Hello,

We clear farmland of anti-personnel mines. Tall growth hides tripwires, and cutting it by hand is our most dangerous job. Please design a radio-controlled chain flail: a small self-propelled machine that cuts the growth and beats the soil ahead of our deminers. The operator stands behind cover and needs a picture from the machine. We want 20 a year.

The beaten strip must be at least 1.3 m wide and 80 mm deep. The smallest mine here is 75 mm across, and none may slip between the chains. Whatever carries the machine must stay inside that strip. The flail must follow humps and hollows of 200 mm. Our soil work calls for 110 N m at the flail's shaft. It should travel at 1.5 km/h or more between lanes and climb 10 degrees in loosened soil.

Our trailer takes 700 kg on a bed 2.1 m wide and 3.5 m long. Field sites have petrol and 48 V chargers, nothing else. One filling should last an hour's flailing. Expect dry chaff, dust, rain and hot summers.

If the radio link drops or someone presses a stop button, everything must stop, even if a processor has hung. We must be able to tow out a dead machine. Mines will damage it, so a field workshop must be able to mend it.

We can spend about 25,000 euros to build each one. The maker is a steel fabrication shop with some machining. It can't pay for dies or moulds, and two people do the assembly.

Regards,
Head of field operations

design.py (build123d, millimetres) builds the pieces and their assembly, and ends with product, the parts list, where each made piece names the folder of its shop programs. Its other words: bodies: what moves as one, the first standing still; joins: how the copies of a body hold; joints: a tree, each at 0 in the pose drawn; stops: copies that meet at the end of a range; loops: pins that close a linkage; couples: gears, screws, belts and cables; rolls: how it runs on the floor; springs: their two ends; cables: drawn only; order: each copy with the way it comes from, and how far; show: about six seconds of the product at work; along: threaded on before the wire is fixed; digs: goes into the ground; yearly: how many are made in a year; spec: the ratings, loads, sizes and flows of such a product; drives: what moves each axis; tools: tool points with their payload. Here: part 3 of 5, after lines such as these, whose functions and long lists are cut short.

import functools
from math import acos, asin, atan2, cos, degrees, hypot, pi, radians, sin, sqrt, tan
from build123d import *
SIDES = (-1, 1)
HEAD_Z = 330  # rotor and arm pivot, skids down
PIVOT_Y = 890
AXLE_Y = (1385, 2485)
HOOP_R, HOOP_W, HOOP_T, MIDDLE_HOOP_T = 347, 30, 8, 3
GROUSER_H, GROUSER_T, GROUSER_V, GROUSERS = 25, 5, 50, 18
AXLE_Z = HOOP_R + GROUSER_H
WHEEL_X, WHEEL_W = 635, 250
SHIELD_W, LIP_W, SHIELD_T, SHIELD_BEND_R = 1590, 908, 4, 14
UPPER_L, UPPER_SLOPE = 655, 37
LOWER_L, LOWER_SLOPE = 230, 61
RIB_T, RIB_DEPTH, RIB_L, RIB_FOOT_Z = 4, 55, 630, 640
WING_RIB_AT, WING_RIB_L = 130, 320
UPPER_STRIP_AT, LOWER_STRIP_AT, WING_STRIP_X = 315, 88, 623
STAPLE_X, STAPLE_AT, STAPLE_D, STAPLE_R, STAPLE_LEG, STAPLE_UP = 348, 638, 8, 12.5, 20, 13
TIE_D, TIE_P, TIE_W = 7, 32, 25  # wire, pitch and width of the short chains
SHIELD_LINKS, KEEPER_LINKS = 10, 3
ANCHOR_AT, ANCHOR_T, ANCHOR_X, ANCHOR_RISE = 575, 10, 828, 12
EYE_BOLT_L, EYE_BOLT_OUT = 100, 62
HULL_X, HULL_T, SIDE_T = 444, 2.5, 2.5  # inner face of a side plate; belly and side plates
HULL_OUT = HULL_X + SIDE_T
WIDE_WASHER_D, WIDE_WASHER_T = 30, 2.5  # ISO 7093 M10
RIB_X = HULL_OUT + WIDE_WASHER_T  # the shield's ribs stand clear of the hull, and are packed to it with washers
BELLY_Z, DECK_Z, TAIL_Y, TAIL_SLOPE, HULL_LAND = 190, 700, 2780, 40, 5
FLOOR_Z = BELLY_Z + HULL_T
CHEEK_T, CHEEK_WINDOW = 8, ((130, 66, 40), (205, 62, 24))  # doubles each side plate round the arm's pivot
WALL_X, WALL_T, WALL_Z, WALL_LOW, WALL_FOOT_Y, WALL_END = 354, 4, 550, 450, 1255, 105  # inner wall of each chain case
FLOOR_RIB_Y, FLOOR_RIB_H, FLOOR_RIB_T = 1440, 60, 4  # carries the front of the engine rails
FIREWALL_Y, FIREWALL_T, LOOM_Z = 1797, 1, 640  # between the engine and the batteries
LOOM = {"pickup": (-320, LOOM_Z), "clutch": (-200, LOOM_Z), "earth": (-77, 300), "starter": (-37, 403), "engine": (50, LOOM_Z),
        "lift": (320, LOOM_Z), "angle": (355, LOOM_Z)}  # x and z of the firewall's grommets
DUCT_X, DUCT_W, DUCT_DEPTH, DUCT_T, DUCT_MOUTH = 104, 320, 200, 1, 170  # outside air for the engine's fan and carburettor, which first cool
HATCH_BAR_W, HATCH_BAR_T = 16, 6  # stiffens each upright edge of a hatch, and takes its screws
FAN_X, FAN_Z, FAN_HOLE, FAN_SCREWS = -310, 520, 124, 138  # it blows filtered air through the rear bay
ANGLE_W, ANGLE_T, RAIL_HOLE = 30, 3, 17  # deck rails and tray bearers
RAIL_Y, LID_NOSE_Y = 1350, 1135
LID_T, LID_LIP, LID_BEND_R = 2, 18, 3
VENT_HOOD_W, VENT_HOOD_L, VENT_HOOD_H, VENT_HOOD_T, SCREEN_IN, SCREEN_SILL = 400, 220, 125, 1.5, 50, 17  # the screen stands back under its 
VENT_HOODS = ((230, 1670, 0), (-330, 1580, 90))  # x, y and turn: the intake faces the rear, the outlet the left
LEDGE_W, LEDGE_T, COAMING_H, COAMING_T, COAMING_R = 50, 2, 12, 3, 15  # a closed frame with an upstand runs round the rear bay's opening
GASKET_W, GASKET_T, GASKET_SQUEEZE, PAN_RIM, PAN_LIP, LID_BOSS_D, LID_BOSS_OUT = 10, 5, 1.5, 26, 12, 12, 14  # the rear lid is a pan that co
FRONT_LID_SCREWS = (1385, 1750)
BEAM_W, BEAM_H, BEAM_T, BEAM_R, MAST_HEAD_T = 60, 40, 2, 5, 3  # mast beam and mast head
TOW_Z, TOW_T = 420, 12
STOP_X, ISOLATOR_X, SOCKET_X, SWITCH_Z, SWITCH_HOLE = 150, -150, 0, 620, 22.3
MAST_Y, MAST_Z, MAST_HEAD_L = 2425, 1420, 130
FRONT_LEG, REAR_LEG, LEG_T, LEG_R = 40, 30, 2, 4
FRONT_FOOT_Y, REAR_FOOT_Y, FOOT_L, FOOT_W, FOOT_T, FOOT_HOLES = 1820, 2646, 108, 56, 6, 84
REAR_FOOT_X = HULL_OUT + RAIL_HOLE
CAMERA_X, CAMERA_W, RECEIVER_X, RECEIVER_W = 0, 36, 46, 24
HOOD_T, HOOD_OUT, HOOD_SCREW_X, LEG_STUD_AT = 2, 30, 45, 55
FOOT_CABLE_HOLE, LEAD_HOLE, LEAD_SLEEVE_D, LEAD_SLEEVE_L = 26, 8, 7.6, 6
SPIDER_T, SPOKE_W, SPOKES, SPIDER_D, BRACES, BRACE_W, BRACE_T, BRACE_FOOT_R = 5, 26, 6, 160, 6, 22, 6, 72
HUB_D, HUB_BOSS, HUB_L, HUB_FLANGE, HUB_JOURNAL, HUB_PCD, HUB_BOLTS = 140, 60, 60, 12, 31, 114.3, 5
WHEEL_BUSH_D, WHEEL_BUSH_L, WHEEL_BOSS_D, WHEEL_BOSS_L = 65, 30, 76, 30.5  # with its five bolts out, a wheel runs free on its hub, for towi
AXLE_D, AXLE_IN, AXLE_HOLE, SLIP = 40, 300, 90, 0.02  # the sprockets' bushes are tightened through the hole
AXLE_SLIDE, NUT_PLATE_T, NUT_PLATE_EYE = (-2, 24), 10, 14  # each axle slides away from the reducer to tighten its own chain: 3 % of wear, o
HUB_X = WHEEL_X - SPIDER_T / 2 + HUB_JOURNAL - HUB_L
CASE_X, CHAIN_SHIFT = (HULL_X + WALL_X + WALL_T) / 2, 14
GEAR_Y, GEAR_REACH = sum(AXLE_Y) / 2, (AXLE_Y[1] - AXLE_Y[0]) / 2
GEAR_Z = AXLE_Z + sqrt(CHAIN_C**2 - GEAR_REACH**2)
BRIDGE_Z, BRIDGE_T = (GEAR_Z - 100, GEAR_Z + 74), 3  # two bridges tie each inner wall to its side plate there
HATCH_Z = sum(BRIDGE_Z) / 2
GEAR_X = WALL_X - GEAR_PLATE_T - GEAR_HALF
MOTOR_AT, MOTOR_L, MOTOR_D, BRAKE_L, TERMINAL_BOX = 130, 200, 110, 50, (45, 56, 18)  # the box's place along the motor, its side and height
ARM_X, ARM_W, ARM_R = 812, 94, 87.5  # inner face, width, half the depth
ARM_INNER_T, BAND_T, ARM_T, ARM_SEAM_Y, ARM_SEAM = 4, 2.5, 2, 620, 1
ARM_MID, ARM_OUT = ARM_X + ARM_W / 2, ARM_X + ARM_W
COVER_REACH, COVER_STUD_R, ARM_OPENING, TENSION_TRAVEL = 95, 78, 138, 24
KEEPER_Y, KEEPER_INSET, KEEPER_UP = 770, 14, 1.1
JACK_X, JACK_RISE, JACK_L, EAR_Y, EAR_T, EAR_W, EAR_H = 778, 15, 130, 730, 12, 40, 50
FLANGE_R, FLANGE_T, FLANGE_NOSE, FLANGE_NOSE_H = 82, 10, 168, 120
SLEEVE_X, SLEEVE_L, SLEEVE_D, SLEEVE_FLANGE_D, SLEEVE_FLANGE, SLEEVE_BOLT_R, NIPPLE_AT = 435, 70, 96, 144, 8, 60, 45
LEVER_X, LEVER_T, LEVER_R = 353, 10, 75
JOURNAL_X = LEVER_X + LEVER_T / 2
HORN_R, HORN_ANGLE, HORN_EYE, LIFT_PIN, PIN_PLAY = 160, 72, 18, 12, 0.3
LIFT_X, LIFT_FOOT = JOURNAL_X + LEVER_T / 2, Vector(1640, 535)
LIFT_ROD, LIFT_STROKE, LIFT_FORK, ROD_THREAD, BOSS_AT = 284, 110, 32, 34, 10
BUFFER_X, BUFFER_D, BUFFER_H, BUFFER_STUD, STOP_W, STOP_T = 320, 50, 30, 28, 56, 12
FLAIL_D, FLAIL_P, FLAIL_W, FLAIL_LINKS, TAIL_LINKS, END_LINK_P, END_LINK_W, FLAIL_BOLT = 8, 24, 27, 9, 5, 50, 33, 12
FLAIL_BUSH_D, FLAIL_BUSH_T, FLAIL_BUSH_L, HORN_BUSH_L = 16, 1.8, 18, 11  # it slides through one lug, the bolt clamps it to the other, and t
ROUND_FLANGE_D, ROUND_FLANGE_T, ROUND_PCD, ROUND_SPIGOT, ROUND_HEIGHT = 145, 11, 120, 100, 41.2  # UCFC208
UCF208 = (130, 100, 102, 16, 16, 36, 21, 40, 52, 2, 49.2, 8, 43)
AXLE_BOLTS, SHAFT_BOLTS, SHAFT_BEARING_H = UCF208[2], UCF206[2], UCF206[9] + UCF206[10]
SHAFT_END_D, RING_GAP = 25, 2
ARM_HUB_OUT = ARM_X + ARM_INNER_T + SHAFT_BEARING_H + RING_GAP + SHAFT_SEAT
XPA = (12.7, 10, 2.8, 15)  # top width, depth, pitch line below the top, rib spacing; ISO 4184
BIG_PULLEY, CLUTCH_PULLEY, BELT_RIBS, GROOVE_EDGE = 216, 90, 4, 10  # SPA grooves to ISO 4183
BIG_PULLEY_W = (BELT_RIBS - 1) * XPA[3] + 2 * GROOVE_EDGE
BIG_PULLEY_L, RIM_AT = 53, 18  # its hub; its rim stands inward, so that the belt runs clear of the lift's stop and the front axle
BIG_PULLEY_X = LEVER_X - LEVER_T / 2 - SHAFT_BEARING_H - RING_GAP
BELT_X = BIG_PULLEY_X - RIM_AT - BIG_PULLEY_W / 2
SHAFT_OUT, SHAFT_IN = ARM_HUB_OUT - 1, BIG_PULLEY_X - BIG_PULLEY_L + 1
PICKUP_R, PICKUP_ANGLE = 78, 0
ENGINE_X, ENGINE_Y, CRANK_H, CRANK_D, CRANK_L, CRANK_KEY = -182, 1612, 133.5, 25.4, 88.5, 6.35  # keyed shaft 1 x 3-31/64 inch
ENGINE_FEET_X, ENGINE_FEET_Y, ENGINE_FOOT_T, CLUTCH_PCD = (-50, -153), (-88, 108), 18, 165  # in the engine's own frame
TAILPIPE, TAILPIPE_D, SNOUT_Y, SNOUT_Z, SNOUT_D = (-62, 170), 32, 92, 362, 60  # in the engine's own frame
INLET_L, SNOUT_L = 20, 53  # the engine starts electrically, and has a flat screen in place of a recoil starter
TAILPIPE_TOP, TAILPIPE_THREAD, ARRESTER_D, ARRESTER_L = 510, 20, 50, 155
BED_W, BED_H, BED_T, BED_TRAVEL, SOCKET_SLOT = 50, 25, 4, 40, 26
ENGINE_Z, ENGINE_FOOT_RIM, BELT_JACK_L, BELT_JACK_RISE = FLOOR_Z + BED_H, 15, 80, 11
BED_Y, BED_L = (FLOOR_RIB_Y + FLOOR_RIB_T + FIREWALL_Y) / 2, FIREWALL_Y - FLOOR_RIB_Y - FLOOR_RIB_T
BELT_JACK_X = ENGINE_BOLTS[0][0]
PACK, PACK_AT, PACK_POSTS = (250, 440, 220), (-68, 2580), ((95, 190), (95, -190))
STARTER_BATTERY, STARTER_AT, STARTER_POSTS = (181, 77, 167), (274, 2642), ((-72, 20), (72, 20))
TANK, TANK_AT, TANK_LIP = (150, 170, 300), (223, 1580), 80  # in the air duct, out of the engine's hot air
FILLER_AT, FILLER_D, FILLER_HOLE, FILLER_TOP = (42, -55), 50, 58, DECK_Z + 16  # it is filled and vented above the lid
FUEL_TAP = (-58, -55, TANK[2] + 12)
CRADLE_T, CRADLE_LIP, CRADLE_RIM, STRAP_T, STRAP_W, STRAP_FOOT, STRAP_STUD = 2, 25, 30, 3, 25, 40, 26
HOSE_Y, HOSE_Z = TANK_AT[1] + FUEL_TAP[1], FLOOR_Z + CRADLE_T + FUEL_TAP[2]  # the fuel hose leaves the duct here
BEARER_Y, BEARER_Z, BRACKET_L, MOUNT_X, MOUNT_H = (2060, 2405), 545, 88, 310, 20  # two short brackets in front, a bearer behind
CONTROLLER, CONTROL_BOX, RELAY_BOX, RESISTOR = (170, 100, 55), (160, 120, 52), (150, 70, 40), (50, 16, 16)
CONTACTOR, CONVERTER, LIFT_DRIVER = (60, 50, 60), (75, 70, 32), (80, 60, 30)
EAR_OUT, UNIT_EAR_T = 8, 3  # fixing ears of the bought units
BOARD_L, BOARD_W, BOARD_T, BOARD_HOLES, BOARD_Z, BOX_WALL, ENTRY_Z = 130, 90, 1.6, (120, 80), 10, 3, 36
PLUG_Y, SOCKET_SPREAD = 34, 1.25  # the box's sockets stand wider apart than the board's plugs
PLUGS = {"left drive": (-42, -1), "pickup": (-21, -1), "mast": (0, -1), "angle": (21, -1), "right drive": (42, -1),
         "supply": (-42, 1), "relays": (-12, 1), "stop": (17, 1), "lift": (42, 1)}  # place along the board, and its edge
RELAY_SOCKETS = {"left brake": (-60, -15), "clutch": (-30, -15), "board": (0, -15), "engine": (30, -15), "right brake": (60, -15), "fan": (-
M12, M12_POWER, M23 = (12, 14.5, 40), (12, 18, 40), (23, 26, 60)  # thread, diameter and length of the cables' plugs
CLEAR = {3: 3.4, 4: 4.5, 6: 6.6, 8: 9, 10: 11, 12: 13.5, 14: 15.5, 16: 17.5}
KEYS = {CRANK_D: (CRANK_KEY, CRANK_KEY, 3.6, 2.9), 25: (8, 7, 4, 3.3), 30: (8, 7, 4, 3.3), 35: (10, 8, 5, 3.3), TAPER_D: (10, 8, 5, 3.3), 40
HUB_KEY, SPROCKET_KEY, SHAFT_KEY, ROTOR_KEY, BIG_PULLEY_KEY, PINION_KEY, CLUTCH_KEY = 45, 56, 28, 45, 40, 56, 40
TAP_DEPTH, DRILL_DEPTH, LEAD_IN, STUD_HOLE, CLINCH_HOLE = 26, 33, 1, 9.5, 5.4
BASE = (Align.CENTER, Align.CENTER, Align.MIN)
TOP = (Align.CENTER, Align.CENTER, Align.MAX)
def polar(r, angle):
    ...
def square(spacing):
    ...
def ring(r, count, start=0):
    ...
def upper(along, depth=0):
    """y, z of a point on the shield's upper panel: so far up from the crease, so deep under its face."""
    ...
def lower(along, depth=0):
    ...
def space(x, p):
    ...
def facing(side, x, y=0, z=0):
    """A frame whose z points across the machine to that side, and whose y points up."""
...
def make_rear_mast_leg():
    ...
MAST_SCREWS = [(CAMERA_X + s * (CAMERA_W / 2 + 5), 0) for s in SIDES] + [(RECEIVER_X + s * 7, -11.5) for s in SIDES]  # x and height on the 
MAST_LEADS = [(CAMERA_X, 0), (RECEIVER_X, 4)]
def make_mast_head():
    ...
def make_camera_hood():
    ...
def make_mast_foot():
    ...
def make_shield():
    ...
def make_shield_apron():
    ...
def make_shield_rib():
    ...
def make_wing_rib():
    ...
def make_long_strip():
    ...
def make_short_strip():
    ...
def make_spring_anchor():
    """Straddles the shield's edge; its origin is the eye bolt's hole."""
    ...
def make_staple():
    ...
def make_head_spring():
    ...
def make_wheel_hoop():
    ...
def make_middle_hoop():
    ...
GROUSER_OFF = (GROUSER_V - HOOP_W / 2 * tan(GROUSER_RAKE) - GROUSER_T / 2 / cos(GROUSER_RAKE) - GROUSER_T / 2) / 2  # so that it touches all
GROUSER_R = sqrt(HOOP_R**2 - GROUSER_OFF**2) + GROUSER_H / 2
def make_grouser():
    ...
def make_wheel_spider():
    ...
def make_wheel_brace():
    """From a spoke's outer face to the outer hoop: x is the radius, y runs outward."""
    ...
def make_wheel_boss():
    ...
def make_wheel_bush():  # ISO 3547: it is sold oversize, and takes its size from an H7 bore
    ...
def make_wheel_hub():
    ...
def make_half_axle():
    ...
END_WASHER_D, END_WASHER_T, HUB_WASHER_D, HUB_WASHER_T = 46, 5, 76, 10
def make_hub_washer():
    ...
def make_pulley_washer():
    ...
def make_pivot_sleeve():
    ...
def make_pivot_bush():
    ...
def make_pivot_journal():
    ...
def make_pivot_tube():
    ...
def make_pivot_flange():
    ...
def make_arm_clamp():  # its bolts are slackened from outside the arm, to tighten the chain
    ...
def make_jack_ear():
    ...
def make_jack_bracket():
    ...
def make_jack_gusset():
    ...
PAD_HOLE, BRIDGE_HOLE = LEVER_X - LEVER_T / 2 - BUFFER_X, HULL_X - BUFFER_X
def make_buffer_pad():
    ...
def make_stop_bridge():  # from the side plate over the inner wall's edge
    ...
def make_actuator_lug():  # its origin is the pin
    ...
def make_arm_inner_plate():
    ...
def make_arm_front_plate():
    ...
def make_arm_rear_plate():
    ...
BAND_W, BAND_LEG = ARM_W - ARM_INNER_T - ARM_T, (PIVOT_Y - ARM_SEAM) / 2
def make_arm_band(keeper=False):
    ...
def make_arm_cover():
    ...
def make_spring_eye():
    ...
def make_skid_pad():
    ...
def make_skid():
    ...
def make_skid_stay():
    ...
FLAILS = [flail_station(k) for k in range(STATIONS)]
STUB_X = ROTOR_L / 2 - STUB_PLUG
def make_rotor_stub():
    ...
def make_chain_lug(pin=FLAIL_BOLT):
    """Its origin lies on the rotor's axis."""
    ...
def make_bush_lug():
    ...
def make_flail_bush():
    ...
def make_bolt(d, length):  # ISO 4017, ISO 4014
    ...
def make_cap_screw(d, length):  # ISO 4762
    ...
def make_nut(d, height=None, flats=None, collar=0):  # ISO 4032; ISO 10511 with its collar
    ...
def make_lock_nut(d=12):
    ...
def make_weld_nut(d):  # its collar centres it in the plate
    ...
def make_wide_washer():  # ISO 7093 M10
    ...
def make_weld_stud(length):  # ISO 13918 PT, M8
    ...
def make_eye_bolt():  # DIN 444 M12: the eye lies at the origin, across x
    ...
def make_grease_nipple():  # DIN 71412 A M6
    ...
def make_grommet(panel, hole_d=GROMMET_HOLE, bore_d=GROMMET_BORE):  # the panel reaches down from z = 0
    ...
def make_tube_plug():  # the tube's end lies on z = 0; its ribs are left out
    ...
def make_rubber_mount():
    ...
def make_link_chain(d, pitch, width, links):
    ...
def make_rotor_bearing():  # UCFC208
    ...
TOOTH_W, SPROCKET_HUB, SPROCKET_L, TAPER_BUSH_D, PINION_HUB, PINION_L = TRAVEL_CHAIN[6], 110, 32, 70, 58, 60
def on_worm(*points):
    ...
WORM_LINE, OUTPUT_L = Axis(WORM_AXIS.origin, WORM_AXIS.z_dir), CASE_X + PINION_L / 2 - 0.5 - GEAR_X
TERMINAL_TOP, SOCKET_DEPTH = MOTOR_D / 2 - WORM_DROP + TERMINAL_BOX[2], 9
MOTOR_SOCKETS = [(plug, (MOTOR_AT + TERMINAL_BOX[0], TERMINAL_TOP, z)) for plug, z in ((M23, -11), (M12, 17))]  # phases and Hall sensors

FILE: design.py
@functools.cache
def make_motor_brake():
    tail = MOTOR_AT + MOTOR_L
    with BuildPart() as brake:
        revolve(on_worm((12.6, tail), (51, tail), (51, tail + BRAKE_L - 5), (46, tail + BRAKE_L), (0, tail + BRAKE_L), (0, tail + 32), (12.6, tail + 32)), WORM_LINE)
    return brake.part


# ================================================================ bought: pulleys and belt
def rib_places(spacing, middle=0):
    return [middle + (k - (BELT_RIBS - 1) / 2) * spacing for k in range(BELT_RIBS)]


def grooves(pitch_d, belt, middle):
    """Rim of a pulley with a groove for each rib, in rising z."""
    width, depth, over, spacing = belt
    top, narrow = pitch_d / 2 + over, width / 2 - (depth + 2) * tan(radians(18))
    return [p for z in rib_places(spacing, middle) for p in ((top, z - width / 2), (top - depth - 2, z - narrow), (top - depth - 2, z + narrow), (top, z + width / 2))]


WEB_AT = 31.5  # along the hub


def make_cross_shaft_pulley():
    rim, end = BIG_PULLEY / 2 + XPA[2], RIM_AT + BIG_PULLEY_W
    with BuildPart() as pulley:
        revolve(section((0, 0), (29, 0), (29, WEB_AT), (rim - 18, WEB_AT), (rim - 18, RIM_AT), (rim, RIM_AT), *grooves(BIG_PULLEY, XPA, RIM_AT + BIG_PULLEY_W / 2), (rim, end),
                        (rim - 18, end), (rim - 18, WEB_AT + 8), (29, WEB_AT + 8), (29, BIG_PULLEY_L), (0, BIG_PULLEY_L)), Axis.Z)
        extrude(keyed_bore(SHAFT_END_D), amount=BIG_PULLEY_L, mode=Mode.SUBTRACT)
        Cone((SHAFT_END_D + LEAD_IN) / 2, (SHAFT_END_D - LEAD_IN) / 2, LEAD_IN, align=BASE, mode=Mode.SUBTRACT)  # lead-in
        with PolarLocations(66, 4, start_angle=45):  # the pickup counts these
            Cylinder(22, BIG_PULLEY_L, align=BASE, mode=Mode.SUBTRACT)
    return pulley.part


def banded_belt(belt, d1, d2, far):
    """Ribs under one band, round a pulley at the origin and another at far."""
    width, depth, over, spacing = belt
    narrow = width / 2 - depth * tan(radians(18))
    ribs = [p for z in rib_places(spacing) for p in ((over + 0.6, z - width / 2), (over, z - width / 2), (over - depth, z - narrow), (over - depth, z + narrow), (over, z + width / 2), (over + 0.6, z + width / 2))]
    pitch_line = wrapped(((0, 0), d1 / 2), (far, d2 / 2)).wire()
    run = pitch_line.edges().filter_by(GeomType.LINE)[0]
    outward = (run @ 0.5 - Vector(far) / 2)
    outward = (outward - (run % 0.5) * outward.dot(run % 0.5)).normalized()
    with BuildPart() as band:
        sweep(Plane(run @ 0, x_dir=outward, z_dir=run % 0) * outline(*ribs, (over + 3, ribs[-1][1]), (over + 3, ribs[0][1])), path=pitch_line)
    return band.part


def make_engine_belt():
    return banded_belt(XPA, BIG_PULLEY, CLUTCH_PULLEY, (ENGINE_Y - PIVOT_Y, ENGINE_Z + CRANK_H - HEAD_Z))


# ================================================================ bought: engine; its feet lie on z = 0, its shaft points to +x, its cylinder leans to +y
CRANK = Plane((0, 0, CRANK_H), x_dir=(0, 1, 0), z_dir=(1, 0, 0))
BARREL = Plane((-85, 0, CRANK_H), x_dir=(1, 0, 0), z_dir=(0, cos(radians(25)), sin(radians(25))))
CLUTCH_BELT_AT = BELT_X + ENGINE_X
CLUTCH_L, FUEL_PUMP = CRANK_L + 1, (-200, -20, 276)
CLUTCH_RECESS = END_WASHER_D + 4  # the end bolt and its washer lie inside the pulley


def make_engine():
    with BuildPart() as engine:
        with Locations((-88, 10, ENGINE_FOOT_T - 1)):
            Box(160, 160, 215, align=BASE)  # crankcase
        fillet(engine.edges().filter_by(Axis.X), 24)
        with Locations((sum(ENGINE_FEET_X) / 2, sum(ENGINE_FEET_Y) / 2, 0)):
            Box(*(abs(b - a) + 2 * ENGINE_FOOT_RIM for a, b in (ENGINE_FEET_X, ENGINE_FEET_Y)), ENGINE_FOOT_T, align=BASE)
        with Locations(*[(x, y) for x in ENGINE_FEET_X for y in ENGINE_FEET_Y]):
            Cylinder(5, ENGINE_FOOT_T, align=BASE, mode=Mode.SUBTRACT)
        with Locations(BARREL.location):
            Cylinder(54, 190, align=BASE)
            with Locations(*[(0, 0, 112 + 11 * k) for k in range(7)]):
                Box(134, 130, 3)  # cooling fins
            with Locations((0, 0, 204)):
                Box(126, 116, 36)  # head
            with Locations((0, 0, 238)):
                Box(108, 84, 34)  # valve cover
        with Locations((-58, 190, 230)):
            Cylinder(18, 95, align=BASE)  # exhaust
        with Locations((-135, 175, 230)):
            Cylinder(18, 67, align=BASE)  # inlet
        with Locations((-62, 205, 368)):
            Box(116, 150, 108)  # silencer
        fillet(engine.faces().sort_by(Axis.Z)[-1].edges(), 15)
        with Locations((*TAILPIPE, TAILPIPE_TOP)):
            Cylinder(TAILPIPE_D / 2, 90, align=TOP)
            Cylinder(TAILPIPE_D / 2 - 2, 90, align=TOP, mode=Mode.SUBTRACT)
        with Locations(Location((-105, -100, 185), (0, 90, 0))):
            Cylinder(36, 120)  # starter motor
        with Locations(CRANK.location):
            Cylinder(CLUTCH_PCD / 2 + 10, 20, align=TOP)
            with PolarLocations(CLUTCH_PCD / 2, 4, start_angle=45):  # SAE J609 flange
                Cylinder(4, 18, align=TOP, mode=Mode.SUBTRACT)
            Cylinder(17.55, 150, align=TOP, mode=Mode.SUBTRACT)
            with Locations((0, 0, -80)):
                Cylinder(62, 90, mode=Mode.SUBTRACT)  # the crank's room
    return engine.part


def make_spark_arrester():
    """Its skirt covers the lid's slot, and the gas leaves sideways under its rain cap; the screen inside is left out"""
    pipe, r, skirt, cap = TAILPIPE_D / 2, ARRESTER_D / 2, TAILPIPE_D / 2 + BED_TRAVEL + 8, ARRESTER_L - 8
    with BuildPart() as arrester:
        revolve(section((pipe, 0), (r, 0), (skirt, -3), (skirt, -2), (r, 1), (r, cap), (r + 14, cap - 3), (r + 14, cap - 2), (0, ARRESTER_L), (0, cap), (r - 1, cap),
                        (r - 1, TAILPIPE_THREAD + 2), (pipe - 2, TAILPIPE_THREAD + 2), (pipe - 2, TAILPIPE_THREAD), (pipe, TAILPIPE_THREAD)), Axis.Z)
        with Locations((0, 0, cap - 14)), PolarLocations(r, 12):
            Box(8, 7, 20, mode=Mode.SUBTRACT)
    return arrester.part


def make_crankshaft():
    r = CRANK_D / 2
    with BuildPart() as shaft:
        revolve(section((0, -149), (17.5, -149), (17.5, -124.9), (56, -124.9), (56, -96), (17.5, -96), (17.5, -64), (56, -64), (56, -35.1), (17.5, -35.1), (17.5, 6), (r, 6),
                        (r, CRANK_L - LEAD_IN), (r - LEAD_IN, CRANK_L), (0, CRANK_L)), Axis.Z)
        extrude(keyseat(CRANK_D, CRANK_L - 30, CLUTCH_KEY), amount=10, mode=Mode.SUBTRACT)
        revolve(Pos(0, 0, CRANK_L) * blind_thread(10), Axis.Z, mode=Mode.SUBTRACT)
    return shaft.part


def make_engine_cowl():
    with BuildPart() as cowl:
        for grow, deep, mode in ((0, 95, Mode.ADD), (-2, 93, Mode.SUBTRACT)):
            with BuildSketch(CRANK.offset(-168)):
                Circle(112 + grow)
                Rectangle(205 + grow, 160 + 2 * grow, rotation=25, align=(Align.MIN, Align.CENTER))
            extrude(amount=-deep, mode=mode)
        with Locations(CRANK.offset(-263).location):
            Cylinder(98, INLET_L, align=TOP)  # the fan's inlet screen
            with Locations((0, 0, -INLET_L)), PolarLocations(66, 12):
                Box(40, 10, 14, mode=Mode.SUBTRACT)
        with Locations((-200, 205, 362)):
            Box(140, 150, 130)  # air cleaner
        fillet(cowl.faces().sort_by(Axis.Z)[-1].edges(), 16)
        with Locations((-215, 160, 255)):
            Box(60, 50, 90)  # carburettor with its throttle servo
        with Locations((-230, SNOUT_Y, SNOUT_Z)):  # the air cleaner's snout ends at the duct, as the fan's inlet does
            Box(60, 100, SNOUT_D + 4)
            Cylinder(SNOUT_D / 2, SNOUT_L, rotation=(0, -90, 0), align=BASE)
            Cylinder(SNOUT_D / 2 - 2, SNOUT_L, rotation=(0, -90, 0), align=BASE, mode=Mode.SUBTRACT)
        with Locations(FUEL_PUMP):
            Box(44, 44, 34, align=TOP)
    return cowl.part


def make_fuel_tank():
    top = FILLER_TOP - FLOOR_Z - CRADLE_T
    with BuildPart() as tank:
        Box(*TANK, align=BASE)
        fillet(tank.edges(), 14)
        with Locations((*FILLER_AT, top)):
            Cylinder(FILLER_D / 2, top - TANK[2] + 6, align=TOP)
            Box(FILLER_D - 10, 8, 12, align=BASE)  # the grip of the cap, which screws into the neck
        with Locations((*FILLER_AT, top - 20)):
            Cylinder(FILLER_D / 2 - 2, top - TANK[2], align=TOP, mode=Mode.SUBTRACT)
        with Locations((0, 0, TANK[2] / 2)):
            Box(*(size - 12 for size in TANK), mode=Mode.SUBTRACT)
        with Locations(FUEL_TAP):
            Cylinder(5, 20, rotation=(0, 90, 0), align=BASE)
            with Locations((22, 0, 8)):
                Cylinder(9, 22, align=TOP)
    return tank.part


def make_clutch_field():
    with BuildPart() as field:
        revolve(section((22, 0), (CLUTCH_PCD / 2 + 10, 0), (CLUTCH_PCD / 2 + 10, 4), (56, 4), (56, 22), (22, 22)), Axis.Z)
        with PolarLocations(CLUTCH_PCD / 2, 4, start_angle=45):
            Cylinder(CLEAR[8] / 2, 20, mode=Mode.SUBTRACT)
    return field.part


def make_clutch_pulley():  # with the clutch's rotor and armature
    rim, start, end = CLUTCH_PULLEY / 2 + XPA[2], CLUTCH_BELT_AT - BIG_PULLEY_W / 2, CLUTCH_BELT_AT + BIG_PULLEY_W / 2
    with BuildPart() as pulley:
        revolve(section((0, 6), (21.9, 6), (21.9, 22.5), (57, 22.5), (57, 10), (66, 10), (66, start - 5), (rim, start - 5), *grooves(CLUTCH_PULLEY, XPA, CLUTCH_BELT_AT),
                        (rim, end), (CLUTCH_RECESS / 2, end), (CLUTCH_RECESS / 2, CLUTCH_L), (0, CLUTCH_L)), Axis.Z)
        extrude(keyed_bore(CRANK_D), amount=CLUTCH_L, mode=Mode.SUBTRACT)
    return pulley.part


# ================================================================ bought: lift actuator; its foot pin lies along x at the origin, its rod points to +z
def make_lift_actuator():
    with BuildPart() as case:
        Cylinder(LIFT_FORK / 2, LIFT_FORK, rotation=(0, 90, 0))
        Box(LIFT_FORK, LIFT_FORK, 36, align=BASE)
        Box(LEVER_T + 1, 60, 64, mode=Mode.SUBTRACT)
        Cylinder(LIFT_PIN / 2 + 0.1, 60, rotation=(0, 90, 0), mode=Mode.SUBTRACT)
        with BuildSketch(Plane.XY.offset(36)):  # gearbox
            with Locations((0, 30)):
                SlotCenterToCenter(60, 60, rotation=90)
        extrude(amount=45)
        with Locations((0, 0, 81)):
            Cylinder(22, LIFT_ROD - 81 - 4, align=BASE)
            Cylinder(15.05, LIFT_ROD, align=BASE, mode=Mode.SUBTRACT)
        with Locations((0, 60, 81)):
            Cylinder(28, 130, align=BASE)  # motor
    return case.part


def make_lift_rod():  # drawn in
    with BuildPart() as rod:
        with Locations((0, 0, LIFT_ROD)):
            Cylinder(15, LIFT_ROD - 82, align=TOP)
            Cylinder(8, ROD_THREAD, align=BASE)
    return rod.part


# ================================================================ bought: electrics
TERMINAL_H, POST_D = 12, 18
CONTROLLER_POSTS, CONTACTOR_POSTS = ((65, -25), (65, 25)), ((-16, 0), (16, 0))
RELAY_POSTS, DRIVER_SOCKET = ((25, 18), (58, 18)), (-20, 0)


def make_battery(size, posts):
    with BuildPart() as battery:
        Box(*size, align=BASE)
        fillet(battery.edges(), 4)
        with Locations(*[(x, y, size[2]) for x, y in posts]):
            Cylinder(POST_D / 2, TERMINAL_H, align=BASE)
    return battery.part


def unit_foot(size):
    with BuildSketch() as foot:
        RectangleRounded(size[0] + 4 * EAR_OUT, min(size[1], 40), 6)
        holes([(s * (size[0] / 2 + EAR_OUT), 0) for s in SIDES], CLEAR[4])
    return foot.sketch


@functools.cache
def make_unit(size, posts=(), fins=0, sockets=()):  # a potted unit with two ears
    with BuildPart() as unit:
        Box(*size, align=BASE)
        fillet(unit.edges().filter_by(Axis.Z), 4)
        extrude(unit_foot(size), amount=UNIT_EAR_T)
        if fins:
            with Locations((-40, 0, size[2])), GridLocations(0, (size[1] - 8) / fins, 1, fins):
                Box(size[0], 5, 16, mode=Mode.SUBTRACT)
        for x, y in posts:
            with Locations((x, y, size[2])):
                Cylinder(POST_D / 2, TERMINAL_H, align=BASE)
        for x, y in sockets:
            with Locations((x, y, size[2])):
                Cylinder(M12[0] / 2, SOCKET_DEPTH, align=TOP, mode=Mode.SUBTRACT)
    return unit.part


BOX_SCREWS = [(a * (CONTROL_BOX[0] / 2 - 7), b * (CONTROL_BOX[1] / 2 - 7)) for a in SIDES for b in SIDES]
BOARD_SCREWS = [(a * BOARD_HOLES[0] / 2, b * BOARD_HOLES[1] / 2) for a in SIDES for b in SIDES]
BOX_ENTRIES = [Location((SOCKET_SPREAD * x, edge * CONTROL_BOX[1] / 2, ENTRY_Z), (-90 * edge, 0, 0)) for x, edge in PLUGS.values()]


def make_control_box():
    length, width, height = CONTROL_BOX
    with BuildPart() as box:
        with BuildSketch():
            RectangleRounded(length, width, 7)
        extrude(amount=height)
        extrude(unit_foot(CONTROL_BOX), amount=UNIT_EAR_T)
        with BuildSketch(Plane.XY.offset(BOX_WALL)):
            Rectangle(length - 2 * BOX_WALL, width - 2 * BOX_WALL)
            holes(BOX_SCREWS, 13)
        extrude(amount=height, mode=Mode.SUBTRACT)
        with Locations(*BOARD_SCREWS):
            Cylinder(3.5, BOARD_Z, align=BASE)
        with Locations(*[(x, y, BOARD_Z) for x, y in BOARD_SCREWS]):
            Cylinder(1.5, 8, align=TOP, mode=Mode.SUBTRACT)
        with Locations(*[(x, y, height) for x, y in BOX_SCREWS]):
            Cylinder(2, 12, align=TOP, mode=Mode.SUBTRACT)
        with Locations(*BOX_ENTRIES):
            Cylinder(8, 4 * BOX_WALL, mode=Mode.SUBTRACT)
    return box.part


SOCKET_FLANGE, SOCKET_TAIL = 4, 15


@functools.cache
def make_panel_socket():  # M12 in an M16 x 1.5 hole
    bore = SOCKET_FLANGE - SOCKET_DEPTH
    with BuildPart() as socket:
        revolve(section((0, -SOCKET_TAIL), (6, -SOCKET_TAIL), (6, -10), (8, -10), (8, 0), (10, 0), (10, SOCKET_FLANGE), (6, SOCKET_FLANGE), (6, bore), (0, bore)), Axis.Z)
    return socket.part


@functools.cache
def make_cable_plug(size):  # moulded on its cable; the socket's face lies on z = 0
    ring_r, r, length = size[0] / 2, size[1] / 2, size[2]
    with BuildPart() as plug:
        revolve(section((0, 1 - SOCKET_DEPTH), (ring_r, 1 - SOCKET_DEPTH), (ring_r, 0), (r, 0), (r, 10), (r - 1, 10), (r - 1, 0.7 * length), (0.6 * r, length), (0, length)), Axis.Z)
    return plug.part


FAN_SIDE, FAN_DEPTH, FAN_FLANGE, GRILLE_H = 120, 41, 4, 20


def make_filter_fan():  # the tail's outer face lies on z = 0; its filter mat is left out and its blades stand still
    with BuildPart() as fan:
        with BuildSketch():
            RectangleRounded(FAN_SCREWS + 14, FAN_SCREWS + 14, 7)
            holes(square(FAN_SCREWS), CLEAR[4])
        extrude(amount=FAN_FLANGE)
        Box(FAN_HOLE, FAN_HOLE, GRILLE_H, align=BASE)
        Box(FAN_SIDE, FAN_SIDE, FAN_DEPTH, align=TOP)
        with Locations((0, 0, GRILLE_H - 8)):
            Cylinder(FAN_SIDE / 2 - 2, 2 * FAN_DEPTH, align=TOP, mode=Mode.SUBTRACT)
        with Locations((0, 0, GRILLE_H)), GridLocations(0, 11, 1, 10):  # louvres
            Box(FAN_SIDE - 10, 7, 20, rotation=(-30, 0, 0), mode=Mode.SUBTRACT)
        with Locations((0, 0, -FAN_DEPTH)):
            Cylinder(27, 32, align=BASE)
            with PolarLocations(0, 2, angular_range=180):  # struts
                Box(FAN_SIDE - 2, 5, 4, align=BASE)
        with Locations((0, 0, 20 - FAN_DEPTH)), PolarLocations(39, 5):
            Box(30, 26, 2, rotation=(35, 0, 0))
    return fan.part


def make_control_box_lid():
    with BuildPart() as lid:
        with BuildSketch():
            RectangleRounded(*CONTROL_BOX[:2], 7)
            holes(BOX_SCREWS, CLEAR[4])
        extrude(amount=BOX_WALL)
    return lid.part


def make_stop_button():  # 22 mm panel switch
    with BuildPart() as button:
        revolve(section((0, -47), (10.5, -47), (10.5, -14), (11, -14), (11, 0), (15, 0), (15, 11), (9, 11), (9, 20), (20, 20), (20, 32), (15, 38), (0, 39)), Axis.Z)
    return button.part


def make_isolator():  # 22 mm panel switch
    with BuildPart() as switch:
        revolve(section((0, -47), (10.5, -47), (10.5, -14), (11, -14), (11, 0), (26, 0), (26, 14), (12, 18), (12, 24), (0, 24)), Axis.Z)
        with Locations((0, 0, 24)):
            Box(60, 12, 18, align=BASE)
    return switch.part


def make_charging_socket():  # 22 mm panel socket under its cap
    with BuildPart() as socket:
        revolve(section((0, -47), (10.5, -47), (10.5, -14), (11, -14), (11, 0), (15, 0), (15, 3), (13, 3), (13, 18), (11, 20), (0, 20)), Axis.Z)
    return socket.part


POST_FUSE_L, POST_CLAMP_T, BOOT_DEPTH, BOOT_GRIP = 45, 2, 8, 0.6


@functools.cache
def make_post_fuse():  # its clamp lies round a post, at the origin
    with BuildPart() as fuse:
        with BuildSketch():
            with Locations((0, -POST_FUSE_L / 2)):
                SlotCenterToCenter(POST_FUSE_L, POST_D + 6, rotation=90)
            Circle(POST_D / 2, mode=Mode.SUBTRACT)
        extrude(amount=POST_CLAMP_T)
        with Locations((0, -POST_FUSE_L + 5, POST_CLAMP_T)):
            Box(20, 20, 14, align=BASE)
    return fuse.part


@functools.cache
def make_terminal_boot():  # the post's top lies on z = 0; its sleeve round the cable is left out
    r = (POST_D - BOOT_GRIP) / 2
    with BuildPart() as boot:
        revolve(section((0, 0), (r, 0), (r, -BOOT_DEPTH), (r + 1.5, -BOOT_DEPTH), (r + 1.5, 0.5), (r + 0.5, 1.5), (0, 1.5)), Axis.Z)
    return boot.part


def make_switch_nut():
    return make_nut(22, 6, 29)


PICKUP_L = 100


def make_speed_pickup():  # its face lies at the origin
    with BuildPart() as pickup:
        Cylinder(6, PICKUP_L, align=BASE)
    return pickup.part


def make_camera():
    with BuildPart() as camera:
        with BuildSketch():
            RectangleRounded(CAMERA_W + 20, 12, 3)
            holes(MAST_SCREWS[:2], CLEAR[3])
        extrude(amount=2)
        with BuildSketch():
            RectangleRounded(CAMERA_W, 32, 4)
        extrude(amount=30)
        with Locations((4, 2, 30)):
            Cylinder(7, 6, align=BASE)
            Cylinder(5, 6, align=BASE, mode=Mode.SUBTRACT)
        Cylinder(LEAD_SLEEVE_D / 2, LEAD_SLEEVE_L, align=TOP)  # its lead's sleeve lines the hole in the mast head
    return camera.part


def make_receiver():
    with BuildPart() as receiver:
        with BuildSketch():
            RectangleRounded(RECEIVER_W + 2, 32, 2)
            holes([(x - RECEIVER_X, z) for x, z in MAST_SCREWS[2:]], CLEAR[3])
        extrude(amount=2)
        with BuildSketch():
            with Locations((0, 4)):
                RectangleRounded(RECEIVER_W, 22, 3)
        extrude(amount=24)
        with Locations((RECEIVER_W / 2, 4, 14)):
            Cylinder(4, 16, rotation=(0, 90, 0), align=BASE)  # stub antenna
        with Locations((0, MAST_LEADS[1][1])):
            Cylinder(LEAD_SLEEVE_D / 2, LEAD_SLEEVE_L, align=TOP)  # its lead's sleeve
    return receiver.part


# ================================================================ where the copies stand
def each(frames, *places):
    return [frame * place for frame in frames for place in places]


def spots(points, z=0, turn=Location()):
    return [Pos(x, y, z) * turn for x, y in points]


def key_place(d, z, *_):
    return Plane((0, d / 2 - KEYS[d][2], z), x_dir=(0, 0, 1), z_dir=(0, 1, 0)).location


def radial(r, z, side=1):
    """Points out of a hub along y."""
    return Location((0, side * r, z), (-90 * side, 0, 0))


def upright(side, x, y, z, thick):
    """For a plate across the machine that stands on an inner face at x, with its middle at y."""
    return Plane((side * x, y - side * thick / 2, z), x_dir=(-side, 0, 0), z_dir=(0, side, 0)).location


def across(p):
    return Vector(0, p.X, p.Y)


def athwart(y, z=0):
    """For a plate across the hull whose front face lies at y; its own x points left."""
    return Plane((0, y, z), x_dir=(-1, 0, 0), z_dir=(0, 1, 0)).location


HALF_TURN, UP_SLOPE, UNDER_SHIELD = Rot(0, 0, 180), across(polar(1, UPPER_SLOPE)), across(polar(1, UPPER_SLOPE - 90))

# hull
WHEELS = [(s, y) for s in SIDES for y in AXLE_Y]
BEARING_WALLS = [wall for s, y in WHEELS for wall in ((out(s, HULL_OUT, y, AXLE_Z), SIDE_T), (inward(s, WALL_X, y, AXLE_Z), WALL_T))]
AXLE_BEARINGS = [place for place, _ in BEARING_WALLS]
HATCHES = [out(s, HULL_OUT, GEAR_Y, HATCH_Z) for s in SIDES]
PACK_SEAT, STARTER_SEAT = Pos(*PACK_AT, FLOOR_Z + CRADLE_T) * ALONG_Y, Pos(*STARTER_AT, FLOOR_Z + CRADLE_T) * ALONG_Y
TANK_SEAT = Pos(*TANK_AT, FLOOR_Z + CRADLE_T)
STRAP_STUDS = [seat * Pos(0, s * (load[1] / 2 + STRAP_STUD)) for seat, load in ((PACK_SEAT, PACK), (STARTER_SEAT, STARTER_BATTERY), (TANK_SEAT, TANK)) for s in SIDES]
MOUNTS = [Pos(s * MOUNT_X, y, BEARER_Z) for y in BEARER_Y for s in SIDES]
BOX = unit_place("Control box-1")
SWITCHES = [Location((x, TAIL_Y, SWITCH_Z), (-90, 0, 0)) for x in (STOP_X, ISOLATOR_X, SOCKET_X)]
MAST_FEET = [Pos(0, FRONT_FOOT_Y, DECK_Z), *(Pos(s * REAR_FOOT_X, REAR_FOOT_Y, DECK_Z) * ALONG_Y for s in SIDES)]
MAST_STUDS = each(MAST_FEET, *(Pos(s * FOOT_HOLES / 2, 0) for s in SIDES))
LID_SCREWS = [Pos(s * REAR_FOOT_X, y, DECK_Z) for s in SIDES for y in FRONT_LID_SCREWS]
BAY = Pos(0, BAY_Y, DECK_Z)
LID_BOSSES = each([BAY], *spots(REAR_LID_SCREWS))
HOODS = [Location((x, y, DECK_Z + LID_T), (0, 0, turn)) for x, y, turn in VENT_HOODS]
HATCH_BOLTS = each(HATCHES, *spots(HATCH_SCREWS))
GROMMETS = [Location((x, FIREWALL_Y + FIREWALL_T, z), (-90, 0, 0)) for x, z in LOOM.values()]
FAN = Location((FAN_X, TAIL_Y, FAN_Z), (-90, 0, 0))
POST_FUSE = STARTER_SEAT * Pos(*STARTER_POSTS[0], STARTER_BATTERY[2])
PACK_POST = PACK_SEAT * Pos(*PACK_POSTS[0], PACK[2])
MAIN_FUSE = PACK_POST * Rot(0, 0, -90)
TAP_FUSES = [PACK_POST * Pos(0, 0, POST_CLAMP_T), *(unit_place("Contactor-1") * Location((*post, CONTACTOR[2]), (0, 0, 45 * s)) for s, post in zip(SIDES, CONTACTOR_POSTS))]
PACK_BOOTS = each([PACK_SEAT], *spots(PACK_POSTS, PACK[2] + TERMINAL_H))
TRAY_BOOTS = [*each(map(unit_place, ("Motor controller-1", "Motor controller-2")), *spots(CONTROLLER_POSTS, CONTROLLER[2] + TERMINAL_H)),
              *each([unit_place("Contactor-1")], *spots(CONTACTOR_POSTS, CONTACTOR[2] + TERMINAL_H))]
RELAY_PLUGS = {name: unit_place("Relay box-1") * Pos(x, y, RELAY_BOX[2]) for name, (x, y) in RELAY_SOCKETS.items()}
BOX_PLUGS = {name: BOX * entry * Pos(0, 0, SOCKET_FLANGE) for name, entry in zip(PLUGS, BOX_ENTRIES)}
DRIVER_PLUG = unit_place("Lift driver-1") * Pos(*DRIVER_SOCKET, LIFT_DRIVER[2])
POWER_PLUGS = [DRIVER_PLUG, *(place for name, place in RELAY_PLUGS.items() if name != "board")]
MAST_TOP = Pos(0, MAST_Y, MAST_Z + BEAM_H)
LEG_STUD = out(-1, FRONT_LEG / 2, *tuple(FRONT_LEG_ENDS[1] - (FRONT_LEG_ENDS[1] - FRONT_LEG_ENDS[0]).normalized() * LEG_STUD_AT)[1:])
MAST_FRONT = Location((0, MAST_Y - BEAM_W / 2, MAST_Z + BEAM_H / 2), (90, 0, 0))
SHIELD_FIXINGS = [out(s, HULL_OUT, p.X, p.Y) for s in SIDES for p in SHIELD_BOLTS]
STAPLES = [*(on_shield(s * STAPLE_X, upper(STAPLE_AT, -STAPLE_UP), UPPER_SLOPE) for s in SIDES),
           Location((ARM_OUT - ARM_T - KEEPER_INSET, KEEPER_Y, HEAD_Z + ARM_R + KEEPER_UP), (0, 0, -90))]
CHAIN_DROOP = Rot(degrees((STAPLE_UP - KEEPER_UP) / (SHIELD_LINKS * TIE_P)), 0, 0)
IN_STAPLE = Rot(0, -45, 0) * Location((STAPLE_R, STAPLE_D / 2 + 0.3, 0), (-90, 0, 0))
EYE_BOLTS = [aimed(space(s * ANCHOR_X, SPRING_TOP), space(s * ANCHOR_X, SPRING_TOP) + UP_SLOPE) for s in SIDES]

SPRINGS = [aimed(space(s * ARM_MID, SPRING_LOW), space(s * ANCHOR_X, SPRING_TOP)) * Pos(0, 0, HOOK_IN) for s in SIDES]

# travel drive
WHEEL_FRAMES = [out(s, WHEEL_X, y, AXLE_Z) * Rot(0, 0, 90 - 90 * s) for s, y in WHEELS]  # x points rearward
HUBS = [out(s, HUB_X, y, AXLE_Z) * Rot(0, 0, 90) for s, y in WHEELS]
AXLES = [out(s, AXLE_IN, y, AXLE_Z) for s, y in WHEELS]
CHAIN_PLANES = [(run, chain_plane(s, run)) for s in SIDES for run in SIDES]
SPROCKETS = [facing(run, x, GEAR_Y + run * GEAR_REACH, AXLE_Z) for run, x in CHAIN_PLANES]
GEARMOTORS = [facing(1, s * GEAR_X, GEAR_Y, GEAR_Z) for s in SIDES]
OUTPUTS = [out(s, GEAR_X, GEAR_Y, GEAR_Z) for s in SIDES]
PINIONS = [facing(1, s * CASE_X, GEAR_Y, GEAR_Z) for s in SIDES]
MOTOR_PLUGS, HALL_PLUGS = (each(GEARMOTORS, Location(place, (-90, 0, 0))) for _, place in MOTOR_SOCKETS)
GEAR_SEATS = [out(s, WALL_X, GEAR_Y, GEAR_Z) for s in SIDES]
REDUCER_BOLTS = each(GEAR_SEATS, *spots(GEAR_BOLTS, WALL_T))
GROUSER_SEAT = Plane((GROUSER_R, -GROUSER_T / 2 - GROUSER_OFF, 0), x_dir=(0, 0, 1), z_dir=(0, 1, 0)).location
GROUSER_TURNS = [270 + 360 * k / GROUSERS for k in range(GROUSERS)]

# arms and lift
SLEEVES = [out(s, SLEEVE_X, PIVOT_Y, HEAD_Z) for s in SIDES]
ARM_ENDS = [(0, Location()), (PIVOT_Y, HALF_TURN)]
BANDS = [slab(s, ARM_X + ARM_INNER_T, BAND_W, y, HEAD_Z) * turn for y, turn in ARM_ENDS for s in SIDES]
COVER_STUDS = [out(s, ARM_OUT, y + t * COVER_STUD_R, HEAD_Z) for s in SIDES for y, _ in ARM_ENDS for t in SIDES]
JACKS = [Location((s * JACK_X, 0, HEAD_Z + JACK_RISE), (-90, 0, 0)) for s in SIDES]
LEVER_FACES = [inward(s, LEVER_X - LEVER_T / 2, PIVOT_Y, HEAD_Z) for s in SIDES]
ARM_ROOTS = [out(s, ARM_X + ARM_INNER_T, PIVOT_Y, HEAD_Z) for s in SIDES]
ARM_BOLTS = [each([inward(s, ARM_X - FLANGE_T, PIVOT_Y, HEAD_Z)], *spots(square(SHAFT_BOLTS))) for s in SIDES]
LIFT_ENDS = space(LIFT_X, LIFT_FOOT), space(LIFT_X, PIVOT + HORN_AT)
ACTUATOR = aimed(*LIFT_ENDS)
LINK_BOSS = ACTUATOR * Pos(0, 0, LIFT_OUT + LIFT_ROD + BOSS_AT)
FOOT_PIN, HORN_PIN = facing(1, *LIFT_ENDS[0]), out(1, JOURNAL_X, *tuple(PIVOT + HORN_AT)[:2])
JOURNALS = [out(s, JOURNAL_X, PIVOT_Y, HEAD_Z) for s in SIDES]
UP_BUFFERS, DOWN_BUFFERS = ([Plane(space(s * BUFFER_X, p), x_dir=(-s, 0, 0), z_dir=across(way)).location for s in SIDES] for p, way in ((UP_STOP, UP_STOP_WAY), (DOWN_STOP, DOWN_STOP_WAY)))

# rotor and its drive
SHAFT_BEARINGS = [ARM_ROOTS[0], LEVER_FACES[0]]
ROTOR_BEARINGS = [inward(s, ARM_X, 0, HEAD_Z) for s in SIDES]
ROTOR_RINGS = each(ROTOR_BEARINGS, Pos(0, 0, ROUND_HEIGHT - UCF208[9] - UCF208[10]))
STUBS = [out(s, STUB_X, 0, HEAD_Z) for s in SIDES]
CROSS_SHAFT, BIG_PULLEY_AT = out(-1, SHAFT_IN, PIVOT_Y, HEAD_Z), inward(-1, BIG_PULLEY_X, PIVOT_Y, HEAD_Z)
ARM_SPROCKETS = [out(-1, ARM_HUB_OUT, y, HEAD_Z) for y, _ in ARM_ENDS]
ENGINE = Pos(ENGINE_X, ENGINE_Y, ENGINE_Z) * HALF_TURN
CRANKSHAFT = ENGINE * CRANK.location
SHAFT_ENDS = [*ARM_SPROCKETS, BIG_PULLEY_AT * Pos(0, 0, BIG_PULLEY_L), CRANKSHAFT * Pos(0, 0, CLUTCH_L), *(out(s, CASE_X + PINION_L / 2, GEAR_Y, GEAR_Z) for s in SIDES)]
BELT_JACK = Location((BELT_JACK_X, FLOOR_RIB_Y, ENGINE_Z + BELT_JACK_RISE), (90, 0, 0))
PICKUP_AT, PICKUP_X = PIVOT + polar(PICKUP_R, PICKUP_ANGLE), BIG_PULLEY_X - WEB_AT + 2
FLAIL_HEADS = [1 if x < 0 else -1 for x, *_ in FLAILS]  # the bolts' heads face the middle


def tail_place(k):
    wire, trail = flail_tail(k)
    return Location(wire, (trail, 0, 0)) * Location((0, 0, FLAIL_D / 2 + 0.02), (0, 0, 90))


def end_link_place(k):
    bolt, way = flail_pivots(k)[0], across(polar(1, FLAILS[k][2]))
    return Plane(bolt - way * (FLAIL_BUSH_D / 2 + 0.02), x_dir=way.cross(Vector(1, 0, 0)), z_dir=-way).location


if __name__ == "__main__":
    side_plate, inner_wall, tray_bracket, engine_rail, recovery_eye = make_side_plate(), make_inner_wall(), make_tray_bracket(), make_engine_rail(), make_recovery_eye()
    cheek, arm_clamp, reducer_plate, ledge, hatch_bar = make_pivot_cheek(), make_arm_clamp(), make_reducer_plate(), make_lid_ledge(), make_hatch_bar()
    case_bridge, nut_plate, cross_ledge, lid_boss, vent_hood, hood_back = make_case_bridge(), make_nut_plate(), make_cross_ledge(), make_lid_boss(), make_vent_hood(), make_hood_back()
    screen, middle_hoop, wheel_boss, wheel_bush, bush_lug = make_vent_screen(), make_middle_hoop(), make_wheel_boss(), make_wheel_bush(), make_bush_lug()
    stop_bridge, buffer_pad, skid_pad, wall_grommet, beam_grommet = make_stop_bridge(), make_buffer_pad(), make_skid_pad(), make_grommet(FIREWALL_T), make_grommet(BEAM_T)
    hatch, rear_leg, foot, mount, rib, wing_rib = make_hatch_cover(), make_rear_mast_leg(), make_mast_foot(), make_rubber_mount(), make_shield_rib(), make_wing_rib()
    long_strip, short_strip, anchor, staple, spring = make_long_strip(), make_short_strip(), make_spring_anchor(), make_staple(), make_head_spring()
    hoop, grouser, spider, brace, hub, axle, hub_washer = make_wheel_hoop(), make_grouser(), make_wheel_spider(), make_wheel_brace(), make_wheel_hub(), make_half_axle(), make_hub_washer()
    sleeve, bush, nipple, journal, pivot_tube, flange = make_pivot_sleeve(), make_pivot_bush(), make_grease_nipple(), make_pivot_journal(), make_pivot_tube(), make_pivot_flange()
    ear, bracket, gusset, spring_eye, skid, stay = make_jack_ear(), make_jack_bracket(), make_jack_gusset(), make_spring_eye(), make_skid(), make_skid_stay()
    inner_plate, front_plate, rear_plate, band, cover = make_arm_inner_plate(), make_arm_front_plate(), make_arm_rear_plate(), make_arm_band(), make_arm_cover()
    rotor_bearing, stub, lug, flail_bush, pulley_washer = make_rotor_bearing(), make_rotor_stub(), make_chain_lug(), make_flail_bush(), make_pulley_washer()
    assembly = Compound(children=[
        ALONG_Y * make_belly_plate(),  # Belly plate-1
        *[slab(s, HULL_X, SIDE_T) * side_plate for s in SIDES],  # Side plate
        *[slab(s, HULL_X - CHEEK_T, CHEEK_T) * cheek for s in SIDES],  # Pivot cheek
        *[slab(s, WALL_X, WALL_T) * inner_wall for s in SIDES],  # Inner wall
        athwart(FIREWALL_Y) * make_firewall(),  # Firewall-1
        athwart(FLOOR_RIB_Y, FLOOR_Z) * make_floor_rib(),  # Floor rib-1
        Plane((-HULL_OUT, TAIL_Y, DECK_Z), x_dir=(-1, 0, 0), z_dir=(0, -1, 0)).location * make_left_deck_rail(),  # Left deck rail-1
        Plane((HULL_OUT, RAIL_Y, DECK_Z), x_dir=(1, 0, 0), z_dir=(0, 1, 0)).location * make_right_deck_rail(),  # Right deck rail-1
        Plane((WALL_X, BEARER_Y[1] - RAIL_HOLE, BEARER_Z), x_dir=(0, 1, 0), z_dir=(-1, 0, 0)).location * make_tray_bearer(),  # Tray bearer-1
        *[Plane((x, BEARER_Y[0] - RAIL_HOLE, BEARER_Z), x_dir=(0, 1, 0), z_dir=(-1, 0, 0)).location * tray_bracket for x in (BRACKET_L - WALL_X, WALL_X)],  # Tray bracket
        *[BAY * Pos(s * (BAY_W + LEDGE_W) / 2, 0, -LEDGE_T) * ledge for s in SIDES],  # Lid ledge
        *[BAY * Location((0, s * BAY_L / 2, -LEDGE_T), (0, 0, 90 - 90 * s)) * cross_ledge for s in SIDES],  # Cross ledge
        BAY * make_coaming(),  # Coaming-1
        *[place * lid_boss for place in LID_BOSSES],  # Lid boss
        *[Location((s * (WALL_X + WALL_T), GEAR_Y, z - BRIDGE_T / 2), (0, 0, 90 - 90 * s)) * case_bridge for s in SIDES for z in BRIDGE_Z],  # Case bridge
        *[place * Pos(-BRIDGE_HOLE, 0, -STOP_T) * stop_bridge for place in UP_BUFFERS],  # Stop bridge
        facing(1, WALL_X + WALL_T, LIFT_FOOT.X, LIFT_FOOT.Y) * make_actuator_lug(),  # Actuator lug-1
        facing(1, 0, FRONT_FOOT_Y, DECK_Z - BEAM_H / 2) * make_mast_beam(),  # Mast beam-1
        *[place * beam_grommet for place in (MAST_FEET[0], MAST_FEET[0] * Pos(0, 0, -BEAM_H) * FLIP)],  # Beam grommet
        *[place * wall_grommet for place in GROMMETS],  # Firewall grommet
        *[Pos(ENGINE_X - x, BED_Y, ENGINE_Z) * engine_rail for x in ENGINE_FEET_X],  # Engine rail
        *[slab(s, HULL_X - TOW_T, TOW_T, TAIL_Y, TOW_Z) * recovery_eye for s in SIDES],  # Recovery eye
        PACK_SEAT * Pos(0, 0, -CRADLE_T) * make_pack_cradle(),  # Pack cradle-1
        STARTER_SEAT * Pos(0, 0, -CRADLE_T) * make_starter_cradle(),  # Starter cradle-1
        TANK_SEAT * Pos(0, 0, -CRADLE_T) * make_tank_cradle(),  # Tank cradle-1
        *[place * make_weld_stud(16) for place in (*STRAP_STUDS, *MAST_STUDS, LEG_STUD)],  # Weld stud
        *[place * Pos(0, 0, -wall - NUT_PLATE_T) * nut_plate for place, wall in BEARING_WALLS],  # Nut plate
        *[inward(s, HULL_X, SHIELD_BOLTS[2].X, SHIELD_BOLTS[2].Y) * make_weld_nut(10) for s in SIDES],  # Shield weld nut
        BELT_JACK * Pos(0, 0, -FLOOR_RIB_T) * FLIP * make_weld_nut(10),  # Rib weld nut-1
        *[place * Pos(s * HATCH_BAR_AT, 0, -SIDE_T - HATCH_BAR_T) * hatch_bar for place in HATCHES for s in SIDES],  # Hatch bar
        *[place * Pos(0, 0, -ANGLE_T) * FLIP * make_weld_nut(6) for place in LID_SCREWS],  # Lid weld nut
        *[place * hatch for place in HATCHES],  # Hatch cover
        *[place * Pos(0, 0, SIDE_T) * make_bolt(6, 12) for place in HATCH_BOLTS],  # Hatch bolt
        Pos(0, 0, DECK_Z) * ALONG_Y * make_front_lid(),  # Front lid-1
        *[place * Pos(0, 0, VENT_HOOD_H) * vent_hood for place in HOODS],  # Vent hood
        *[place * athwart(VENT_HOOD_T - VENT_HOOD_L / 2) * hood_back for place in HOODS],  # Hood back
        *[place * athwart(VENT_HOOD_L / 2 - SCREEN_IN) * screen for place in HOODS],  # Vent screen
        Pos(FILLER.X, FILLER.Y, DECK_Z + LID_T) * make_grommet(LID_T, FILLER_HOLE, FILLER_D),  # Filler grommet-1
        BAY * Pos(0, 0, PAN_Z) * make_rear_lid(),  # Rear lid-1
        BAY * Pos(0, 0, PAN_Z - GASKET_T) * make_lid_gasket(),  # Lid gasket-1
        *[place * Pos(0, 0, LID_T) * make_bolt(6, 12) for place in LID_SCREWS + each(LID_BOSSES, Pos(0, 0, PAN_Z))],  # Lid bolt
        facing(1, DUCT_X, ENGINE_Y, FLOOR_Z + DUCT_H / 2) * make_air_duct(),  # Air duct-1
        facing(1, DUCT_X + DUCT_DEPTH - DUCT_T, ENGINE_Y, FLOOR_Z) * make_duct_back(),  # Duct back-1
        facing(-1, DUCT_X, HOSE_Y, HOSE_Z) * make_grommet(DUCT_T),  # Duct grommet-1

        aimed(*FRONT_LEG_ENDS, x_dir=(0, 0, -1)) * make_front_mast_leg(),  # Front mast leg-1
        *[aimed(*REAR_LEG_ENDS[s], x_dir=(0, 0, -1)) * rear_leg for s in SIDES],  # Rear mast leg
        facing(1, 0, MAST_Y, MAST_Z + BEAM_H / 2) * make_mast_head(),  # Mast head-1
        *[out(s, MAST_HEAD_L / 2, MAST_Y, MAST_Z + BEAM_H / 2) * make_tube_plug() for s in SIDES],  # Tube plug
        MAST_TOP * Pos(0, 0, -BEAM_H) * FLIP * make_grommet(MAST_HEAD_T),  # Head grommet-1
        *[place * foot for place in MAST_FEET],  # Mast foot
        *[place * make_lock_nut(8) for place in (*each(MAST_STUDS, Pos(0, 0, FOOT_T)), LEG_STUD * Pos(0, 0, 1))],  # Mast nut
        MAST_TOP * make_camera_hood(),  # Camera hood-1
        *[MAST_TOP * Pos(s * HOOD_SCREW_X, 0, HOOD_T) * make_bolt(6, 8) for s in SIDES],  # Hood bolt
        MAST_FRONT * Pos(CAMERA_X, 0) * make_camera(),  # Camera-1
        MAST_FRONT * Pos(RECEIVER_X, 0) * make_receiver(),  # Receiver-1
        *[MAST_FRONT * place * make_cap_screw(3, 8) for place in spots(MAST_SCREWS, 2)],  # Mast head screw

        on_shield(0, upper(0, SHIELD_T), UPPER_SLOPE) * make_shield(),  # Shield-1
        ALONG_Y * make_shield_apron(),  # Shield apron-1
        *[slab(s, RIB_X, RIB_T) * rib for s in SIDES],  # Shield rib
        *[Plane(space(s * (RIB_X + RIB_T), upper(WING_RIB_AT - s * RIB_T / 2, SHIELD_T)), x_dir=(s, 0, 0), z_dir=UP_SLOPE * s).location * wing_rib for s in SIDES],  # Wing rib
        *[on_shield(s * (RIB_X + RIB_T / 2), upper(UPPER_STRIP_AT), UPPER_SLOPE) * long_strip for s in SIDES],  # Long strip
        *[on_shield(s * WING_STRIP_X, upper(WING_RIB_AT), UPPER_SLOPE) * ALONG_Y * long_strip for s in SIDES],  # Long strip
        *[on_shield(s * (RIB_X + RIB_T / 2), lower(LOWER_STRIP_AT), LOWER_SLOPE) * short_strip for s in SIDES],  # Short strip
        *[Plane(space(s * ANCHOR_X, upper(ANCHOR_AT + (1 + s) * ANCHOR_T / 2, -ANCHOR_RISE)), x_dir=(s, 0, 0), z_dir=UP_SLOPE * -s).location * anchor for s in SIDES],  # Spring anchor
        *[place * make_wide_washer() for place in SHIELD_FIXINGS],  # Shield shim
        *[place * Pos(0, 0, RIB_T + WIDE_WASHER_T) * make_wide_washer() for place in SHIELD_FIXINGS],  # Shield washer
        *[place * Pos(0, 0, RIB_T + 2 * WIDE_WASHER_T) * make_bolt(10, 25) for place in SHIELD_FIXINGS],  # Shield bolt
        *[place * staple for place in STAPLES],  # Staple
        *[place * CHAIN_DROOP * IN_STAPLE * make_link_chain(TIE_D, TIE_P, TIE_W, SHIELD_LINKS) for place in STAPLES[:2]],  # Shield chain
        STAPLES[2] * IN_STAPLE * make_link_chain(TIE_D, TIE_P, TIE_W, KEEPER_LINKS),  # Keeper chain-1
        *[place * make_eye_bolt() for place in EYE_BOLTS],  # Eye bolt
        *[place * make_nut(12) for place in each(EYE_BOLTS, Pos(0, 0, EYE_BOLT_OUT) * FLIP, Pos(0, 0, EYE_BOLT_OUT + ANCHOR_T))],  # Eye bolt nut
        *[place * spring for place in SPRINGS],  # Head spring

        *[place * hoop for place in each(WHEEL_FRAMES, *(Pos(0, 0, (s * (WHEEL_W - HOOP_W) - HOOP_W) / 2) for s in SIDES))],  # Wheel hoop
        *[place * Pos(0, 0, -HOOP_W / 2) * middle_hoop for place in WHEEL_FRAMES],  # Middle hoop
        *[facing(1, s * WHEEL_X, y, AXLE_Z) * Rot(0, 0, turn) * GROUSER_SEAT * grouser for s, y in WHEELS for turn in GROUSER_TURNS],  # Grouser
        *[place * Pos(0, 0, -SPIDER_T / 2) * spider for place in (out(s, WHEEL_X, y, AXLE_Z) for s, y in WHEELS)],  # Wheel spider
        *[place * Rot(0, 0, 360 * k / BRACES) * Location((0, BRACE_T / 2, SPIDER_T / 2), (90, 0, 0)) * brace for place in WHEEL_FRAMES for k in range(BRACES)],  # Wheel brace
        *[place * Pos(0, 0, HUB_L - HUB_JOURNAL) * wheel_boss for place in HUBS],  # Wheel boss
        *[place * Pos(0, 0, HUB_L - HUB_JOURNAL + (WHEEL_BOSS_L - WHEEL_BUSH_L) / 2) * wheel_bush for place in HUBS],  # Wheel bush
        *[place * hub for place in HUBS],  # Wheel hub
        *[place * make_bolt(12, 20) for place in each(HUBS, *spots(ring(HUB_PCD / 2, HUB_BOLTS), HUB_L - HUB_JOURNAL + SPIDER_T))],  # Wheel bolt
        *[place * Pos(0, 0, HUB_L) * hub_washer for place in HUBS],  # Hub washer
        *[place * Pos(0, 0, HUB_L + HUB_WASHER_T) * make_bolt(16, 35) for place in HUBS],  # Hub bolt
